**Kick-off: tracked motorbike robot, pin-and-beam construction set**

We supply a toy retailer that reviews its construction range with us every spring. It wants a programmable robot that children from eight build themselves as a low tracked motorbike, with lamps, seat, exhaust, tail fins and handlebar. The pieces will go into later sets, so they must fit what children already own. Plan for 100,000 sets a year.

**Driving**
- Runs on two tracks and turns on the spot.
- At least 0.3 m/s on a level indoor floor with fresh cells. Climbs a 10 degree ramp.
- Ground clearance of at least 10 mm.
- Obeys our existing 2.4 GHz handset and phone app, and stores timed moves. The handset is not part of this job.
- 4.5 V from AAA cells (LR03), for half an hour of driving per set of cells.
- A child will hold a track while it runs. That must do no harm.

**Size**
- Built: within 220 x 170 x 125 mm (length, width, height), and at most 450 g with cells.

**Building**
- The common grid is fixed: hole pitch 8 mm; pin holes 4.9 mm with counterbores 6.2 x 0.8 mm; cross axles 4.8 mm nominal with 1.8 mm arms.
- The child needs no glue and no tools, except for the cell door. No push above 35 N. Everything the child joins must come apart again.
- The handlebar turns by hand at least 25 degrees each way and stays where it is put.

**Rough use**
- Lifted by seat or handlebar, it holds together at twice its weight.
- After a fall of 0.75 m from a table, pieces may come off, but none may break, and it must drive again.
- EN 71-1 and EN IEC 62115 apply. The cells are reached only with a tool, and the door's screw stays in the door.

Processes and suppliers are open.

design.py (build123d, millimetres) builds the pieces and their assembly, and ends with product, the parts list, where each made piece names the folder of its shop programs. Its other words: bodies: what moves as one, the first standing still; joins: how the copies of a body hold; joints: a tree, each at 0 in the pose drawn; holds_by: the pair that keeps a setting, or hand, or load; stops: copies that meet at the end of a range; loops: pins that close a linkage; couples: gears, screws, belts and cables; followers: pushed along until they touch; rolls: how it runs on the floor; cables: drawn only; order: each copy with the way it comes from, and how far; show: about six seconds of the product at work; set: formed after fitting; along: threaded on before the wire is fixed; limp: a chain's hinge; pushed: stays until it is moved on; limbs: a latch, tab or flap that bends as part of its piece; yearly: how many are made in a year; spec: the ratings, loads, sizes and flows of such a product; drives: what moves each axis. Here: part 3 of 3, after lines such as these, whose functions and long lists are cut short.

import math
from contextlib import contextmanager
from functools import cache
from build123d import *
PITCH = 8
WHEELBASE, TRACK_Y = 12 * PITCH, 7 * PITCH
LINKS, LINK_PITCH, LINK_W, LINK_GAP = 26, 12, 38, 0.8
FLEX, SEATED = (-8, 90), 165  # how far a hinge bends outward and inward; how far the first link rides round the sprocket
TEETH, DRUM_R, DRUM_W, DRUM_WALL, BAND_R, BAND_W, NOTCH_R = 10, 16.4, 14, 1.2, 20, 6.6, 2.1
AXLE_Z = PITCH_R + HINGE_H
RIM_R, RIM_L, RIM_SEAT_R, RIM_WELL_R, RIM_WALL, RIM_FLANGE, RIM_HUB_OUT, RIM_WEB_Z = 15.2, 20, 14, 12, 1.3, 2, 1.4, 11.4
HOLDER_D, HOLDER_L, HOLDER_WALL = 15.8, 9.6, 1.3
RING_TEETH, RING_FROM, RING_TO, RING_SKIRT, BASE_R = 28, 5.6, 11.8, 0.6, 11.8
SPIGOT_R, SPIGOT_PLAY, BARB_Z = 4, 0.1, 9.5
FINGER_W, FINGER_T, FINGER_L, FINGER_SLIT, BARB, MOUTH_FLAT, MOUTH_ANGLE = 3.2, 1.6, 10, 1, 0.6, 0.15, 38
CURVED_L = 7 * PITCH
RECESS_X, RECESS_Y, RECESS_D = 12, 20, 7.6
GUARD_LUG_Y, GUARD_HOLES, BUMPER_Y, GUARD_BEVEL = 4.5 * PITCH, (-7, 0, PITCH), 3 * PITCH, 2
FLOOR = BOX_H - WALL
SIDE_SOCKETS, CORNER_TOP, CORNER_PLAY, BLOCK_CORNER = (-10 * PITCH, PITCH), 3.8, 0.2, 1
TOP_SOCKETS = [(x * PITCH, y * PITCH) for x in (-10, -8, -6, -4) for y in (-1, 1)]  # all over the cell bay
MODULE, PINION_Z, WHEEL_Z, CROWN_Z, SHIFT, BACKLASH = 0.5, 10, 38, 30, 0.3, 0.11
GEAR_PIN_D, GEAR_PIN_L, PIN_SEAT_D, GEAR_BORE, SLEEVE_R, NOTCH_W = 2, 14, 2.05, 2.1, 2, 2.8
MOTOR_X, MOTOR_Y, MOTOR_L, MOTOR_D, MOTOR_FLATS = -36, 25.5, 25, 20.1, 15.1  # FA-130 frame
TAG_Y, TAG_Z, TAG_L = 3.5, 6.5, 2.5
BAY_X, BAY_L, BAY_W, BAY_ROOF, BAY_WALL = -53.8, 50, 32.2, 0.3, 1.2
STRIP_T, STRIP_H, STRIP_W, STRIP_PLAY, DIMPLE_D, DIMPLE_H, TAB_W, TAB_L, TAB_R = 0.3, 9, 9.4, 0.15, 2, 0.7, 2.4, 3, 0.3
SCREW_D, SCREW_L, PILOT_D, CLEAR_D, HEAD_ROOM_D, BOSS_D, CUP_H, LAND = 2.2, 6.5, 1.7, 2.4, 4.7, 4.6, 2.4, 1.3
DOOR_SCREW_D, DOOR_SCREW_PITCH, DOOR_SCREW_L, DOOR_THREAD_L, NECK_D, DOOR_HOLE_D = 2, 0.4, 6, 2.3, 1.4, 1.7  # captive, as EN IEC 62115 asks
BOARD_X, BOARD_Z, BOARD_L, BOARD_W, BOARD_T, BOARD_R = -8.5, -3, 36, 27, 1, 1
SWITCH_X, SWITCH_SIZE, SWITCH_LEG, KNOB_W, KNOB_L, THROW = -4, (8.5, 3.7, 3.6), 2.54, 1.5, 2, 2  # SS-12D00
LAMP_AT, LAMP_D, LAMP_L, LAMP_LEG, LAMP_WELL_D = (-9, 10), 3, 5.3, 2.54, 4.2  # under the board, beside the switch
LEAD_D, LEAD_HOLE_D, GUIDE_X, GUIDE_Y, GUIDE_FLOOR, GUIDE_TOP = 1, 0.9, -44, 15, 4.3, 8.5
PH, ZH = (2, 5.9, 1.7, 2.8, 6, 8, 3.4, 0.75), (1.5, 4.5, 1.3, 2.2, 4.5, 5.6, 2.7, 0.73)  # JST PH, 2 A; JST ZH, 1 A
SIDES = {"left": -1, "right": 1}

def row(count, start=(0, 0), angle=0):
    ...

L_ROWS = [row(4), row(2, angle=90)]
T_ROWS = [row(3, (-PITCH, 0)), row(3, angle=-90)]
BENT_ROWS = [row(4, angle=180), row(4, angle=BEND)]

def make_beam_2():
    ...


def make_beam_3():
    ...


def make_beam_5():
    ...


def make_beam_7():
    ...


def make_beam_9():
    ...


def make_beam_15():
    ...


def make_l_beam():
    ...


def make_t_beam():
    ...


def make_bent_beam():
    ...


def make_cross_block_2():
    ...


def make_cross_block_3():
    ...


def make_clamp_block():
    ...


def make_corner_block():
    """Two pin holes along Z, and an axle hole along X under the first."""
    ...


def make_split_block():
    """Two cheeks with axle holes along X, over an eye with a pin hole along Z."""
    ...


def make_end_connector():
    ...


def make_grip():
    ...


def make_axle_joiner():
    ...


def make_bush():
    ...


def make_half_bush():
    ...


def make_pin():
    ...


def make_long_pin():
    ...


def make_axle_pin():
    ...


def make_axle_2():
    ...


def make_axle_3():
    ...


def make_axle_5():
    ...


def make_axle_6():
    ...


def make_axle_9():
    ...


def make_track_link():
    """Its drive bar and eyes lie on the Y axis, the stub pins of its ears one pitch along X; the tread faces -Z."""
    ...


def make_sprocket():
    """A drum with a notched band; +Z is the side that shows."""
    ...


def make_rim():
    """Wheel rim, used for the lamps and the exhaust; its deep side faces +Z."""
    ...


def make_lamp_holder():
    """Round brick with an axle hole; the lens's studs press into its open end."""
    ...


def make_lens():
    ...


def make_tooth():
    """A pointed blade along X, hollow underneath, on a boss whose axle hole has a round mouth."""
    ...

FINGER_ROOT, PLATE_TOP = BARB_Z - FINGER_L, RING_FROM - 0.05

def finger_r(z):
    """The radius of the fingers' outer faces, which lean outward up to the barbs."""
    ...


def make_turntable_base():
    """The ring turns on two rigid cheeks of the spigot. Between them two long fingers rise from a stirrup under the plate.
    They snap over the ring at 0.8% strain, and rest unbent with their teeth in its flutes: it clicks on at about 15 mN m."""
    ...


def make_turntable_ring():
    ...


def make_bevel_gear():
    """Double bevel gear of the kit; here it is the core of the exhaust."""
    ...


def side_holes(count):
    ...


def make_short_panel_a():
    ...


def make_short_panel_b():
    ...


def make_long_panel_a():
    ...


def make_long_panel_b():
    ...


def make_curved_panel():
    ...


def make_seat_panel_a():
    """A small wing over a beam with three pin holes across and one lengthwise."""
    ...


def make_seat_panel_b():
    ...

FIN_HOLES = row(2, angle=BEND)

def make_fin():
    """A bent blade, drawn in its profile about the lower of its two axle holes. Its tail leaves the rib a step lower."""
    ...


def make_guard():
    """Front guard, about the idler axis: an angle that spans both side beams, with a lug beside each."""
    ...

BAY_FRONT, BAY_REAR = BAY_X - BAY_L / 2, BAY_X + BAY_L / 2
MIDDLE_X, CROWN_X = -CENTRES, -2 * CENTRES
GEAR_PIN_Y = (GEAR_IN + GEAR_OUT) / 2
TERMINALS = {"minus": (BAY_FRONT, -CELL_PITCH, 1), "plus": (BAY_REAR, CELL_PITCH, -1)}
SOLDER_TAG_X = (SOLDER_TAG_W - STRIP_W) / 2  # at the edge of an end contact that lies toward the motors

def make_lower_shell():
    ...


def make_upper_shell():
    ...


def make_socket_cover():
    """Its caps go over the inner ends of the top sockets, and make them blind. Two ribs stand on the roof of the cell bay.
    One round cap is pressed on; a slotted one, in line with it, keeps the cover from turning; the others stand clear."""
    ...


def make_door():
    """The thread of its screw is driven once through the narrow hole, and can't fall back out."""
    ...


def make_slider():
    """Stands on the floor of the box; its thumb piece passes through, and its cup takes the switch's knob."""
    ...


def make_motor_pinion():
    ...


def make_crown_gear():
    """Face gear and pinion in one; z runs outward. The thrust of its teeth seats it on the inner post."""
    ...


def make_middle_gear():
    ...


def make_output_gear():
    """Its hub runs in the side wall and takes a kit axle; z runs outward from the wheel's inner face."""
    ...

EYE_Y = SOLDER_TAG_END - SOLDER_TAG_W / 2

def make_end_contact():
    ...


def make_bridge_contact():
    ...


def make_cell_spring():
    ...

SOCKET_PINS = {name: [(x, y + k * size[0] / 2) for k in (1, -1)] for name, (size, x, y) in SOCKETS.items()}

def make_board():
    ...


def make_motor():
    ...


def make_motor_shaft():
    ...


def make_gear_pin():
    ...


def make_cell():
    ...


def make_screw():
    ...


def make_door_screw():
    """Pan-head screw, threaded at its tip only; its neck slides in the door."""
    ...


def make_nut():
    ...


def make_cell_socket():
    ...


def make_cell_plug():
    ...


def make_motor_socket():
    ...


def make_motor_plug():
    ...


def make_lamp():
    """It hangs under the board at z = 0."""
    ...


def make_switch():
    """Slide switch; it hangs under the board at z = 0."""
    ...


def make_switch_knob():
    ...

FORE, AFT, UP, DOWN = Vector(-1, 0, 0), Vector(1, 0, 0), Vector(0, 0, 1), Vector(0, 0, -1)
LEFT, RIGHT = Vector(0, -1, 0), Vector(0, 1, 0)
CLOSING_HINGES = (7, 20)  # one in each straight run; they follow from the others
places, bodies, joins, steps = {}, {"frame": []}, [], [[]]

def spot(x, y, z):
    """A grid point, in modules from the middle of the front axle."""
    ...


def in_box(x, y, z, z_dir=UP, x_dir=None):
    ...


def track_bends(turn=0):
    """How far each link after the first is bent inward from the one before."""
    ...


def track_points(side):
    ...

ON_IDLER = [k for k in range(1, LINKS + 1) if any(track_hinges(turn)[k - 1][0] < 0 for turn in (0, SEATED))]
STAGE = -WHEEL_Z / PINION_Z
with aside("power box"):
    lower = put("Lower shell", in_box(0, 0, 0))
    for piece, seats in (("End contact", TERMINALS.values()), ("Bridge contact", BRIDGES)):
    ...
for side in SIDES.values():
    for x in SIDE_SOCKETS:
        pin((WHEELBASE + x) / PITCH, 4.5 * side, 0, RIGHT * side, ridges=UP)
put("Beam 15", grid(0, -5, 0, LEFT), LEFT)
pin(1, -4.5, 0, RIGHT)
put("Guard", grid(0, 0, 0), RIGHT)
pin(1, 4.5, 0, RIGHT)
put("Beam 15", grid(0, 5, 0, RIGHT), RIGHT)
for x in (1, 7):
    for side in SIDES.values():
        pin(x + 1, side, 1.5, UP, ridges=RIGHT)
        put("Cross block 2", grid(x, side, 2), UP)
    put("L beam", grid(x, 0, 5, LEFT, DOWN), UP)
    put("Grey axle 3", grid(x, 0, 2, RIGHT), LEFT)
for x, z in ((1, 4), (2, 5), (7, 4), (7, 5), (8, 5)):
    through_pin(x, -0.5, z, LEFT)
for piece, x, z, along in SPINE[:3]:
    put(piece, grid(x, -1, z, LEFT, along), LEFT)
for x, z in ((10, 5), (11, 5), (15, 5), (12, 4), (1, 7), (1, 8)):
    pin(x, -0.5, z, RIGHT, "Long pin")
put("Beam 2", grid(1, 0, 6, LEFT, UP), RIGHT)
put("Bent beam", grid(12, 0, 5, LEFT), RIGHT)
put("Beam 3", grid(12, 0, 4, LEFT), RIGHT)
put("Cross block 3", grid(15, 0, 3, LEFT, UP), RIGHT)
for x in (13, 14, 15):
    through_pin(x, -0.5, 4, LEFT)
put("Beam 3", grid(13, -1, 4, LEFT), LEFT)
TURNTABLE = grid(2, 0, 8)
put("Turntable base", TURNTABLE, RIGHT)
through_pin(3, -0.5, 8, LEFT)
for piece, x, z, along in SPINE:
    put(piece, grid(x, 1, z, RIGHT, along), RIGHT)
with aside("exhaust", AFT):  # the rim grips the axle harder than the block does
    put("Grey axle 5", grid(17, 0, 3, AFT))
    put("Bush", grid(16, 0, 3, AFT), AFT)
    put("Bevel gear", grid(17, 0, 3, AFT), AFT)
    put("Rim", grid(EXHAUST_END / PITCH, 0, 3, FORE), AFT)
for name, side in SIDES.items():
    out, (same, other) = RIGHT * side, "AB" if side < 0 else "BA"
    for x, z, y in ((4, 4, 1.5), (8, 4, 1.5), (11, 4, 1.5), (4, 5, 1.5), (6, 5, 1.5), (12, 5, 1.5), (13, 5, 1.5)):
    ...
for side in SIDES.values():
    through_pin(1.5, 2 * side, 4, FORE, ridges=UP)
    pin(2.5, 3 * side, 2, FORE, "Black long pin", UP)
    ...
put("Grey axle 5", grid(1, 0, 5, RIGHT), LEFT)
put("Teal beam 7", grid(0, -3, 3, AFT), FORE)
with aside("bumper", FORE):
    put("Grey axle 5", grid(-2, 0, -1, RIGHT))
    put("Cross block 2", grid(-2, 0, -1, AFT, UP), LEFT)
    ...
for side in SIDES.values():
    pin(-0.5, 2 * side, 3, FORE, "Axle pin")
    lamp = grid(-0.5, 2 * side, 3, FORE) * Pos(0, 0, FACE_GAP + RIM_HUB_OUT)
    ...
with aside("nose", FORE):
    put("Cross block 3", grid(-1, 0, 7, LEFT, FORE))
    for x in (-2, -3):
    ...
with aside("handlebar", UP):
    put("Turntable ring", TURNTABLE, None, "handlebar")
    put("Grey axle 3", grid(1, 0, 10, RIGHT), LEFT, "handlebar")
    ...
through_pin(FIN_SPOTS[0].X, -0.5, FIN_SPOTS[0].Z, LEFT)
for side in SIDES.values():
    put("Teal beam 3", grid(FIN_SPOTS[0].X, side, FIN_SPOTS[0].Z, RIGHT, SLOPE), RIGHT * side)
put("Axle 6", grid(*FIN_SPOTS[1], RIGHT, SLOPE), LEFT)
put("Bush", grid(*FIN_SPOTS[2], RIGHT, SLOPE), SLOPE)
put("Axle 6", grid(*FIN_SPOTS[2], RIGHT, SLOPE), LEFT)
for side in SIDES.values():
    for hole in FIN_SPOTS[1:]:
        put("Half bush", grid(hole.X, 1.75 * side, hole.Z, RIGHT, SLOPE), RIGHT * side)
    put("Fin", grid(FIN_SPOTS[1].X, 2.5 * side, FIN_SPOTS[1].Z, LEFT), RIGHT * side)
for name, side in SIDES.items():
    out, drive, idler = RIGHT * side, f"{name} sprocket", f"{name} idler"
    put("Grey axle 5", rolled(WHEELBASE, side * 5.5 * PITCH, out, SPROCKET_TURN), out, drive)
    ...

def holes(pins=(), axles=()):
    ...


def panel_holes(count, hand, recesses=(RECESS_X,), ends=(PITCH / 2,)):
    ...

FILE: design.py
HOLES = {
    **{name: holes(row(int(name.split()[-1]))) for name in ("Beam 3", "Teal beam 3", "Beam 5", "Teal beam 7", "Teal beam 9", "Beam 15")},
    **{name: holes(row(2)[1:], row(1)) for name in ("Beam 2", "Teal beam 2", "Cross block 2")},
    **{name: holes(axles=row(1)) for name in ("Bush", "Half bush", "Tooth", "Sprocket", "Idler", "Bevel gear")},
    **{f"{name} panel {letter}": panel_holes(count, hand) for name, count in (("Nose", 3), ("Long", 4), ("Flank", 4)) for letter, hand in (("A", 1), ("B", -1))},
    **{f"Seat panel {letter}": holes([(x, hand * PITCH / 2, PITCH / 2) for x in [PITCH / 2, *side_holes(3)]]) for letter, hand in (("A", 1), ("B", -1))},
    "Curved panel": panel_holes(5, 1, (RECESS_X, CURVED_L - RECESS_X), (PITCH / 2, CURVED_L - PITCH / 2)),
    "L beam": holes(L_ROWS[0][:-1] + L_ROWS[1][1:], L_ROWS[0][-1:]),
    "T beam": holes(T_ROWS[0] + T_ROWS[1][1:]),
    "Bent beam": holes(BENT_ROWS[0][:-1] + BENT_ROWS[1][1:-1], [line[-1] for line in BENT_ROWS]),
    "Cross block 3": holes(row(3)[1:], row(1)),
    "Clamp block": holes(axles=row(3)[::2]),
    "Corner block": holes(row(2), [(0, -PITCH)]),
    "Split block": holes(axles=[(0, 0, PITCH / 2)]),
    "End connector": holes(row(1), row(2)[1:]),
    "Grip": holes(axles=row(2)[1:]),
    "Axle joiner": holes(axles=[(0, 0, -PITCH / 2)]),
    "Rim": holes(axles=[(0, 0, PITCH / 2), (0, 0, RIM_WEB_Z - 1)]),
    "Lamp holder": holes(axles=[(0, 0, HOLDER_L / 2)]),
    "Fin": holes(axles=FIN_HOLES),
    "Turntable base": holes([(-PITCH, 0), (PITCH, 0)]),
    "Guard": holes([(PITCH, side * (GUARD_LUG_Y - PITCH / 2), 0) for side in (-1, 1)] + [(-PITCH, side * BUMPER_Y, -PITCH) for side in (-1, 1)]),
    "Lower shell": holes([(x, side * 4 * PITCH, 0) for x in SIDE_SOCKETS for side in (-1, 1)]),
    "Upper shell": holes([(x, y, PITCH) for x, y in TOP_SOCKETS]),
    "Output gear": holes(axles=[(0, 0, PITCH / 2)]),
}
# A leg's kind of hole, and the join that it makes there, from module to module; a long pin grips its middle beam by friction alone
LONG_LEGS = [("pin", "snap", -1, 0), ("pin", "press", 0, 1), ("pin", "snap", 1, 2)]
LEGS = {"Pin": [("pin", "snap", -1, 1)], "Long pin": LONG_LEGS, "Black long pin": LONG_LEGS, "Axle pin": [("pin", "snap", -1, 0), ("axle", "press", 0, 1)],
        **{name: [("axle", "press", -int(name[-1]) / 2, int(name[-1]) / 2)] for name in places if name[-6:-2].lower() == "axle"}}
SEATS = [(f"{piece}-{k}", kind, tuple((place * Pos(point)).position)) for piece, kinds in HOLES.items() for k, place in enumerate(places[piece], 1) for kind, points in kinds.items() for point in points]
for piece, legs in LEGS.items():
    for k, place in enumerate(places[piece], 1):
        frame = Plane(place)
        for hole, grip, start, end in legs:
            a, b = (tuple(frame.origin + frame.z_dir * n * PITCH) for n in (start, end))
            met = {copy for copy, kind, point in SEATS if kind == hole and math.dist(a, point) + math.dist(point, b) < math.dist(a, b) + 1e-4}
            joins += [[f"{piece}-{k}", copy, grip] for copy in sorted(met)]

if __name__ == "__main__":
    track_link = make_track_link()
    sprocket = make_sprocket()
    bush_piece = make_bush()
    half_bush = make_half_bush()
    beam_2 = make_beam_2()
    beam_3 = make_beam_3()
    beam_5 = make_beam_5()
    beam_7 = make_beam_7()
    beam_9 = make_beam_9()
    beam_15 = make_beam_15()
    l_beam = make_l_beam()
    t_beam = make_t_beam()
    bent_beam = make_bent_beam()
    cross_block_2 = make_cross_block_2()
    cross_block_3 = make_cross_block_3()
    clamp_block = make_clamp_block()
    corner_block = make_corner_block()
    split_block = make_split_block()
    end_connector = make_end_connector()
    grip = make_grip()
    axle_joiner = make_axle_joiner()
    pin_piece = make_pin()
    long_pin = make_long_pin()
    axle_pin = make_axle_pin()
    axle_2 = make_axle_2()
    axle_3 = make_axle_3()
    axle_5 = make_axle_5()
    axle_6 = make_axle_6()
    axle_9 = make_axle_9()
    rim = make_rim()
    lamp_holder = make_lamp_holder()
    lens = make_lens()
    tooth = make_tooth()
    turntable_base = make_turntable_base()
    turntable_ring = make_turntable_ring()
    bevel_gear = make_bevel_gear()
    short_panel_a = make_short_panel_a()
    short_panel_b = make_short_panel_b()
    long_panel_a = make_long_panel_a()
    long_panel_b = make_long_panel_b()
    curved_panel = make_curved_panel()
    seat_panel_a = make_seat_panel_a()
    seat_panel_b = make_seat_panel_b()
    fin = make_fin()
    guard = make_guard()
    lower_shell = make_lower_shell()
    upper_shell = make_upper_shell()
    socket_cover = make_socket_cover()
    door = make_door()
    slider_piece = make_slider()
    motor_pinion = make_motor_pinion()
    crown_gear = make_crown_gear()
    middle_gear = make_middle_gear()
    output_gear = make_output_gear()
    end_contact = make_end_contact()
    bridge_contact = make_bridge_contact()
    cell_spring = make_cell_spring()
    board_piece = make_board()
    motor = make_motor()
    motor_shaft = make_motor_shaft()
    gear_pin = make_gear_pin()
    cell = make_cell()
    screw = make_screw()
    door_screw = make_door_screw()
    nut = make_nut()
    cell_socket = make_cell_socket()
    cell_plug = make_cell_plug()
    motor_socket = make_motor_socket()
    motor_plug = make_motor_plug()
    status_lamp = make_lamp()
    switch = make_switch()
    switch_knob = make_switch_knob()

    assembly = Compound(children=[
        *[place * sprocket for place in places["Sprocket"]],  # Sprocket
        *[place * sprocket for place in places["Idler"]],  # Idler
        *[place * track_link for place in places["Track link"]],  # Track link
        *[place * bush_piece for place in places["Bush"]],  # Bush
        *[place * half_bush for place in places["Half bush"]],  # Half bush
        *[place * beam_2 for place in places["Beam 2"]],  # Beam 2
        *[place * beam_2 for place in places["Teal beam 2"]],  # Teal beam 2
        *[place * beam_3 for place in places["Beam 3"]],  # Beam 3
        *[place * beam_3 for place in places["Teal beam 3"]],  # Teal beam 3
        *[place * beam_5 for place in places["Beam 5"]],  # Beam 5
        *[place * beam_7 for place in places["Teal beam 7"]],  # Teal beam 7
        *[place * beam_9 for place in places["Teal beam 9"]],  # Teal beam 9
        *[place * beam_15 for place in places["Beam 15"]],  # Beam 15
        *[place * l_beam for place in places["L beam"]],  # L beam
        *[place * t_beam for place in places["T beam"]],  # T beam
        *[place * bent_beam for place in places["Bent beam"]],  # Bent beam
        *[place * cross_block_2 for place in places["Cross block 2"]],  # Cross block 2
        *[place * cross_block_3 for place in places["Cross block 3"]],  # Cross block 3
        *[place * clamp_block for place in places["Clamp block"]],  # Clamp block
        *[place * corner_block for place in places["Corner block"]],  # Corner block
        *[place * split_block for place in places["Split block"]],  # Split block
        *[place * end_connector for place in places["End connector"]],  # End connector
        *[place * grip for place in places["Grip"]],  # Grip
        *[place * axle_joiner for place in places["Axle joiner"]],  # Axle joiner
        *[place * pin_piece for place in places["Pin"]],  # Pin
        *[place * long_pin for place in places["Long pin"]],  # Long pin
        *[place * long_pin for place in places["Black long pin"]],  # Black long pin
        *[place * axle_pin for place in places["Axle pin"]],  # Axle pin
        *[place * axle_2 for place in places["Red axle 2"]],  # Red axle 2
        *[place * axle_2 for place in places["Grey axle 2"]],  # Grey axle 2
        *[place * axle_3 for place in places["Grey axle 3"]],  # Grey axle 3
        *[place * axle_5 for place in places["Grey axle 5"]],  # Grey axle 5
        *[place * axle_6 for place in places["Axle 6"]],  # Axle 6
        *[place * axle_9 for place in places["Axle 9"]],  # Axle 9
        *[place * rim for place in places["Rim"]],  # Rim
        *[place * lamp_holder for place in places["Lamp holder"]],  # Lamp holder
        *[place * lens for place in places["Lens"]],  # Lens
        *[place * tooth for place in places["Tooth"]],  # Tooth
        *[place * turntable_base for place in places["Turntable base"]],  # Turntable base
        *[place * turntable_ring for place in places["Turntable ring"]],  # Turntable ring
        *[place * bevel_gear for place in places["Bevel gear"]],  # Bevel gear
        *[place * short_panel_a for place in places["Nose panel A"]],  # Nose panel A
        *[place * short_panel_b for place in places["Nose panel B"]],  # Nose panel B
        *[place * long_panel_a for place in places["Long panel A"]],  # Long panel A
        *[place * long_panel_b for place in places["Long panel B"]],  # Long panel B
        *[place * long_panel_a for place in places["Flank panel A"]],  # Flank panel A
        *[place * long_panel_b for place in places["Flank panel B"]],  # Flank panel B
        *[place * curved_panel for place in places["Curved panel"]],  # Curved panel
        *[place * seat_panel_a for place in places["Seat panel A"]],  # Seat panel A
        *[place * seat_panel_b for place in places["Seat panel B"]],  # Seat panel B
        *[place * fin for place in places["Fin"]],  # Fin
        *[place * guard for place in places["Guard"]],  # Guard
        *[place * lower_shell for place in places["Lower shell"]],  # Lower shell
        *[place * upper_shell for place in places["Upper shell"]],  # Upper shell
        *[place * socket_cover for place in places["Socket cover"]],  # Socket cover
        *[place * door for place in places["Door"]],  # Door
        *[place * slider_piece for place in places["Slider"]],  # Slider
        *[place * motor_pinion for place in places["Motor pinion"]],  # Motor pinion
        *[place * crown_gear for place in places["Crown gear"]],  # Crown gear
        *[place * middle_gear for place in places["Middle gear"]],  # Middle gear
        *[place * output_gear for place in places["Output gear"]],  # Output gear
        *[place * end_contact for place in places["End contact"]],  # End contact
        *[place * bridge_contact for place in places["Bridge contact"]],  # Bridge contact
        *[place * cell_spring for place in places["Cell spring"]],  # Cell spring
        *[place * board_piece for place in places["Board"]],  # Board
        *[place * motor for place in places["Motor"]],  # Motor
        *[place * motor_shaft for place in places["Motor shaft"]],  # Motor shaft
        *[place * gear_pin for place in places["Gear pin"]],  # Gear pin
        *[place * cell for place in places["Cell"]],  # Cell
        *[place * screw for place in places["Screw"]],  # Screw
        *[place * door_screw for place in places["Door screw"]],  # Door screw
        *[place * nut for place in places["Nut"]],  # Nut
        *[place * cell_socket for place in places["Cell socket"]],  # Cell socket
        *[place * cell_plug for place in places["Cell plug"]],  # Cell plug
        *[place * motor_socket for place in places["Motor socket"]],  # Motor socket
        *[place * motor_plug for place in places["Motor plug"]],  # Motor plug
        *[place * status_lamp for place in places["Lamp"]],  # Lamp
        *[place * switch for place in places["Switch"]],  # Switch
        *[place * switch_knob for place in places["Switch knob"]],  # Switch knob
    ])

TEAL, WHITE, BLACK, GREY, DARK_GREY, BLUE, RED = (f"{colour} plastic" for colour in ("#62cfe0", "#f2f2f2", "#18181a", "#a4a6a8", "#58585a", "#2a6fd6", "#d42424"))
ABS, ACETAL = "ABS", "acetal (POM)"
MOTOR = "brushed DC motor 130, 4.5 V, 11000 rpm, 1 A and 3.4 mN m stalled, knurled shaft"
SWITCH = "slide switch SS-12D00 G2, SPDT, 0.5 A"

def leads():
    """The colour and the way of each lead, in the power box: from its plug to its tag, all but the red one through a fork on the cell bay."""
    top, tag_x, eye_z = BOARD_Z + BOARD_T, MOTOR_X - MOTOR_L - TAG_L, BAY_ROOF - STRIP_H + EYE_Y
    for name, side in SIDES.items():
        for colour, (x, y), tag in zip(("yellow", "blue"), sorted(SOCKET_PINS[name], key=lambda p: abs(p[1])), (1, -1)):
            mouth, z, lane = top + ZH[5], GUIDE_FLOOR + 2.4 + 0.6 * tag, side * GUIDE_Y
            end, loop = side * (MOTOR_Y + tag * TAG_Y), tag_x - 4.5 - tag
            yield colour, [(x, y, mouth), (x - 0.9, y + side * 0.5, z - 0.4), (x - 3.6, y + side * (2.8 + 0.6 * tag), z + 1), (x - 8, lane - side * 0.4, z + 0.8), (GUIDE_X + 5, lane, z), (GUIDE_X, lane, z),
                           (tag_x + 3, lane, z), (loop + 1, lane + side * 2, z), (loop + 0.5, end - side * 3, TAG_Z + 0.7 * tag), (tag_x - 1.5, end - side * 0.5, TAG_Z), (tag_x + 0.5, end, TAG_Z)]
    for colour, pole, (x, y) in zip(("red", "black"), ("plus", "minus"), SOCKET_PINS["cells"]):
        wall, middle, way = TERMINALS[pole]
        mouth, eye, bend = top + PH[5], (wall + way * STRIP_T / 2, middle + way * SOLDER_TAG_X, eye_z), BAY_REAR + 2.6
        arch = [(x, y, mouth), (x - 0.9, y, mouth + 2.2), (x - 3.1, y, mouth + 3.1), (x - 5.6, y - way * 0.3, mouth + 2)]
        if pole == "plus":
            yield colour, [*arch, (bend, y + 3, eye_z + 0.4), (bend, eye[1] - 2.8, eye_z), eye]
        else:
            yield colour, [*arch, (bend, y - 3.5, eye_z + 0.4), (bend, -PITCH, eye_z), (bend - 1.2, 1.6 - GUIDE_Y, eye_z), (bend - 5, -GUIDE_Y, eye_z), (GUIDE_X, -GUIDE_Y, eye_z), (eye[0] + 8, -GUIDE_Y, eye_z), eye]


def drive(start, end, step=9):
    count = max(abs(b - a) for a, b in zip(start, end)) // step
    for n in range(1, count + 1):
        turns = [a + (b - a) * n / count for a, b in zip(start, end)]
        move = {"roll": sum(turns) / 2 / 360 * TEETH * LINK_PITCH}
        for name, turn in zip(SIDES, turns):
            move |= {f"{name} sprocket": -turn, f"{name} track": -turn}
            move |= {f"{name} hinge {k}": round(now - drawn, 2) for k, (now, drawn) in enumerate(zip(track_bends(turn), track_bends()), 1) if k not in CLOSING_HINGES}
        yield {"move": move, "seconds": 0.09, "steady": True}


product = {
    "name": "Tracked motorbike robot of a pin-and-beam kit",
    "yearly": 100000,
    "pieces": {
        "Track link": {"folder": "track_link", "material": ACETAL, "finish": DARK_GREY},
        "Sprocket": {"folder": "sprocket", "material": ABS, "finish": TEAL},
        "Idler": {"folder": "sprocket", "material": ABS, "finish": WHITE},
        "Bush": {"folder": "bush", "material": ABS, "finish": BLACK},
        "Half bush": {"folder": "half_bush", "material": ABS, "finish": BLACK},
        "Beam 2": {"folder": "beam_2", "material": ABS, "finish": BLACK},
        "Teal beam 2": {"folder": "beam_2", "material": ABS, "finish": TEAL},
        "Beam 3": {"folder": "beam_3", "material": ABS, "finish": BLACK},
        "Teal beam 3": {"folder": "beam_3", "material": ABS, "finish": TEAL},
        "Beam 5": {"folder": "beam_5", "material": ABS, "finish": BLACK},
        "Teal beam 7": {"folder": "beam_7", "material": ABS, "finish": TEAL},
        "Teal beam 9": {"folder": "beam_9", "material": ABS, "finish": TEAL},
        "Beam 15": {"folder": "beam_15", "material": ABS, "finish": BLACK},
        "L beam": {"folder": "l_beam", "material": ABS, "finish": BLACK},
        "T beam": {"folder": "t_beam", "material": ABS, "finish": BLACK},
        "Bent beam": {"folder": "bent_beam", "material": ABS, "finish": WHITE},
        "Cross block 2": {"folder": "cross_block_2", "material": ABS, "finish": BLACK},
        "Cross block 3": {"folder": "cross_block_3", "material": ABS, "finish": BLACK},
        "Clamp block": {"folder": "clamp_block", "material": ABS, "finish": BLACK},
        "Corner block": {"folder": "corner_block", "material": ABS, "finish": BLACK},
        "Split block": {"folder": "split_block", "material": ABS, "finish": WHITE},
        "End connector": {"folder": "end_connector", "material": ABS, "finish": BLACK},
        "Grip": {"folder": "grip", "material": ABS, "finish": WHITE},
        "Axle joiner": {"folder": "axle_joiner", "material": ABS, "finish": BLACK},
        "Pin": {"folder": "pin", "material": ACETAL, "finish": BLACK},
        "Long pin": {"folder": "long_pin", "material": ACETAL, "finish": BLUE},
        "Black long pin": {"folder": "long_pin", "material": ACETAL, "finish": BLACK},
        "Axle pin": {"folder": "axle_pin", "material": ACETAL, "finish": BLUE},
        "Red axle 2": {"folder": "axle_2", "material": ACETAL, "finish": RED},
        "Grey axle 2": {"folder": "axle_2", "material": ACETAL, "finish": GREY},
        "Grey axle 3": {"folder": "axle_3", "material": ACETAL, "finish": GREY},
        "Grey axle 5": {"folder": "axle_5", "material": ACETAL, "finish": GREY},
        "Axle 6": {"folder": "axle_6", "material": ACETAL, "finish": BLACK},
        "Axle 9": {"folder": "axle_9", "material": ACETAL, "finish": GREY},
        "Rim": {"folder": "rim", "material": ABS, "finish": WHITE},
        "Lamp holder": {"folder": "lamp_holder", "material": ABS, "finish": WHITE},
        "Lens": {"folder": "lens", "material": "PC", "finish": "translucent #4f9be8 plastic"},
        "Tooth": {"folder": "tooth", "material": ABS, "finish": WHITE},
        "Turntable base": {"folder": "turntable_base", "material": ACETAL, "finish": BLACK},
        "Turntable ring": {"folder": "turntable_ring", "material": "PA6", "finish": BLACK},
        "Bevel gear": {"folder": "bevel_gear", "material": ACETAL, "finish": BLACK},
        "Nose panel A": {"folder": "short_panel_a", "material": ABS, "finish": TEAL},
        "Nose panel B": {"folder": "short_panel_b", "material": ABS, "finish": TEAL},
        "Long panel A": {"folder": "long_panel_a", "material": ABS, "finish": TEAL},
        "Long panel B": {"folder": "long_panel_b", "material": ABS, "finish": TEAL},
        "Flank panel A": {"folder": "long_panel_a", "material": ABS, "finish": WHITE},
        "Flank panel B": {"folder": "long_panel_b", "material": ABS, "finish": WHITE},
        "Curved panel": {"folder": "curved_panel", "material": ABS, "finish": WHITE},
        "Seat panel A": {"folder": "seat_panel_a", "material": ABS, "finish": TEAL},
        "Seat panel B": {"folder": "seat_panel_b", "material": ABS, "finish": TEAL},
        "Fin": {"folder": "fin", "material": ABS, "finish": TEAL},
        "Guard": {"folder": "guard", "material": ABS, "finish": TEAL},
        "Lower shell": {"folder": "lower_shell", "material": ABS, "finish": BLACK},
        "Upper shell": {"folder": "upper_shell", "material": ABS, "finish": BLACK},
        "Socket cover": {"folder": "socket_cover", "material": ABS, "finish": BLACK},
        "Door": {"folder": "door", "material": ABS, "finish": BLACK},
        "Slider": {"folder": "slider", "material": ABS, "finish": GREY},
        "Motor pinion": {"folder": "motor_pinion", "material": ACETAL, "finish": WHITE},
        "Crown gear": {"folder": "crown_gear", "material": "PA6", "finish": WHITE},
        "Middle gear": {"folder": "middle_gear", "material": ACETAL, "finish": WHITE},
        "Output gear": {"folder": "output_gear", "material": "PA6", "finish": WHITE},
        "End contact": {"folder": "end_contact", "material": "brass C260", "finish": "nickel", "set": True},
        "Bridge contact": {"folder": "bridge_contact", "material": "brass C260", "finish": "nickel", "set": True},
        "Cell spring": {"folder": "cell_spring", "material": "spring steel", "finish": "nickel"},
        "Board": {"folder": "board", "material": "FR4", "finish": "green"},
        "Motor": {"bought": MOTOR, "material": "steel", "finish": "zinc steel", "grams": 16},
        "Motor shaft": {"bought": MOTOR, "material": "steel", "finish": "steel", "grams": 0.85},
        "Gear pin": {"bought": f"ISO2338 {GEAR_PIN_D}x{GEAR_PIN_L}"},
        "Cell": {"bought": "CELL AAA", "grams": 11.5},
        "Screw": {"bought": f"TAPPING {SCREW_D}x{SCREW_L}"},
        "Door screw": {"bought": f"captive pan-head screw M{DOOR_SCREW_D}x{DOOR_SCREW_L}, cross recess, neck {NECK_D}", "material": "steel", "finish": "zinc steel", "grams": 0.2,
                       "threads": [{"male": True, "d": DOOR_SCREW_D, "pitch": DOOR_SCREW_PITCH, "from": [0, 0, DOOR_THREAD_L - DOOR_SCREW_L], "to": [0, 0, -DOOR_SCREW_L]}]},
        "Nut": {"bought": f"ISO4032 M{DOOR_SCREW_D}"},
        "Cell socket": {"bought": "JST B2B-PH-K socket, 2 A", "material": "PA6", "finish": WHITE, "grams": 0.15},
        "Cell plug": {"bought": "JST PHR-2 plug, 2 A, on crimped 26 AWG leads", "material": "PA6", "finish": WHITE, "grams": 0.15},
        "Motor socket": {"bought": "JST B2B-ZR socket, 1 A", "material": "PA6", "finish": WHITE, "grams": 0.08},
        "Motor plug": {"bought": "JST ZHR-2 plug, 1 A, on crimped 26 AWG leads", "material": "PA6", "finish": WHITE, "grams": 0.08},
        "Lamp": {"bought": f"red LED {LAMP_D} mm", "material": "acrylic", "finish": "translucent #d42424 plastic", "grams": 0.1},
        "Switch": {"bought": SWITCH, "material": "steel", "finish": "steel", "grams": 0.4},
        "Switch knob": {"bought": SWITCH, "material": "PA6", "finish": BLACK, "grams": 0.05},
    },
    "bodies": bodies,
    "joins": joins,
    "joints": [
        *[{"name": f"{name} {part}", "type": "hinge", "on": "frame", "moves": f"{name} {part}", "at": [x, side * y, AXLE_Z], "axis": RIGHT} for name, side in SIDES.items()
          for part, x, y in (("sprocket", WHEELBASE, TRACK_Y), ("idler", 0, TRACK_Y), ("middle gear", WHEELBASE + MIDDLE_X, GEAR_PIN_Y), ("crown", WHEELBASE + CROWN_X, GEAR_PIN_Y))],
        *[{"name": f"{name} rotor", "type": "hinge", "on": "frame", "moves": f"{name} rotor", "at": [WHEELBASE + MOTOR_X, side * MOTOR_Y, AXLE_Z], "axis": AFT} for name, side in SIDES.items()],
        *[{"name": f"{name} track", "type": "hinge", "on": "frame", "moves": f"{name} link 1", "at": [WHEELBASE, side * TRACK_Y, AXLE_Z], "axis": RIGHT, "range": [-SEATED, 0], "limp": True}
          for name, side in SIDES.items()],
        *[{"name": f"{name} hinge {k}", "type": "hinge", "on": f"{name} link {k}", "moves": f"{name} link {k + 1}", "at": track_points(side)[k], "axis": RIGHT,
           "range": [end - bend for end in FLEX], "limp": True} for name, side in SIDES.items() for k, bend in enumerate(track_bends(), 1)],
        {"name": "handlebar", "type": "hinge", "on": "frame", "moves": "handlebar", "at": spot(2, 0, 9), "axis": UP, "holds_by": ["left finger", "Turntable ring-1"]},  # set by hand, from click to click; it doesn't steer
        {"name": "switch", "type": "slide", "on": "frame", "moves": "slider", "at": in_box(SWITCH_X, 0, -FLOOR).position, "axis": AFT, "range": [-THROW, 0], "holds_by": ["Switch knob-1", "Switch-1"]},
    ],
    "loops": [{"between": [f"{name} link {LINKS}", f"{name} link 1"], "at": track_points(side)[0], "axis": RIGHT} for name, side in SIDES.items()],
    "limbs": [{"name": f"{name} finger", "of": "Turntable base-1", "box": [[-FINGER_W / 2 - 0.1, min(ys), FINGER_ROOT], [FINGER_W / 2 + 0.1, max(ys), RING_TO]],
               "at": (TURNTABLE * Pos(0, side * (finger_r(FINGER_ROOT) - FINGER_T / 2), FINGER_ROOT)).position, "axis": AFT * side, "range": [0, math.degrees(BARB / FINGER_L)]}
              for name, side in SIDES.items() for ys in [(side * (SPIGOT_R - 2 * FINGER_T), side * (SPIGOT_R + BARB + 0.1))]],
    "stops": [{"joint": "switch", "at": end, "between": ["Switch knob-1", "Switch-1"]} for end in (-THROW, 0)],
    "couples": [couple for k, (name, side) in enumerate(SIDES.items(), 1) for couple in (
        {"follows": f"{name} middle gear", "drive": f"{name} sprocket", "ratio": STAGE, "between": [f"Middle gear-{k}", f"Output gear-{k}"]},
        {"follows": f"{name} crown", "drive": f"{name} middle gear", "ratio": STAGE, "between": [f"Crown gear-{k}", f"Middle gear-{k}"]},
        {"follows": f"{name} rotor", "drive": f"{name} crown", "ratio": -side * CROWN_Z / PINION_Z, "between": [f"Motor pinion-{k}", f"Crown gear-{k}"]})],
    "followers": [{"joint": f"{name} idler", "between": [f"Idler-{k}", *[bodies[f"{name} link {n}"][0] for n in ON_IDLER]], "pushed": True} for k, name in enumerate(SIDES, 1)]
    + [{"joint": f"{name} finger", "between": [f"{name} finger", "Turntable ring-1"], "toward": -1} for name in SIDES],
    # 43.3 to 1 through greased gears, at 72%. The driver holds each motor to 0.56 A, which gives the peak; on a level floor it runs at 0.34 m/s, and turning on the spot takes 0.01 to 0.02 N m
    "drives": [{"joint": f"{name} sprocket", "by": [f"Motor-{k}", f"Motor shaft-{k}"], "rated": 0.03, "peak": 0.058, "speed": 1020} for k, name in enumerate(SIDES, 1)],
    "rolls": {"along": FORE, "wheels": []},
    # One rail, 4.5 V from three AAA cells, 0.5 A running and 1.1 A with both motors stalled: plus contact, red lead, PH plug (2 A), resettable fuse (holds 1.1 A),
    # a transistor that blocks cells put in backwards, and the main transistor (4 A), whose gate the slide switch works and which cuts everything;
    # then a DRV8847 dual bridge (0.7 A each, with dead time and thermal cut-out) and a 3.0 V regulator for the radio controller (15 mA) and its lamp.
    # Each bridge feeds one motor by a ZH plug (1 A) and a yellow and a blue 26 AWG lead; the black lead returns to the minus contact.
    # A 0.27 ohm shunt under each bridge limits its motor to 0.56 A: jammed, it takes 1.4 W and stays near 70 C. The controller reads both shunts, and stops a motor that is jammed for a second.
    # Four screws from below free the upper shell with the whole body on it, and lay open motors, gears and board.
    # The drives have no brakes or encoders: the bridge shorts a motor to stop it, and moves are timed.
    "cables": [{"d": LEAD_D, "finish": f"{colour} plastic", "through": [["frame", in_box(*point).position] for point in way]} for colour, way in leads()],
    "order": steps[0],
    "show": [
        {"move": {"switch": -THROW}, "seconds": 0.3},
        *drive((0, 0), (162, 162)),
        *drive((162, 162), (81, 81)),
        {"move": {"handlebar": 30}, "seconds": 0.4},
        *drive((81, 81), (0, 162)),
        {"move": {"handlebar": -30}, "seconds": 0.6},
        *drive((0, 162), (81, 81)),
        {"move": {"handlebar": 0}, "seconds": 0.4},
        *drive((81, 81), (0, 0)),
        {"move": {"switch": 0}, "seconds": 0.3},
    ],
    "spec": {
        "grams": 380,
        "volts": 4.5,
    },
}
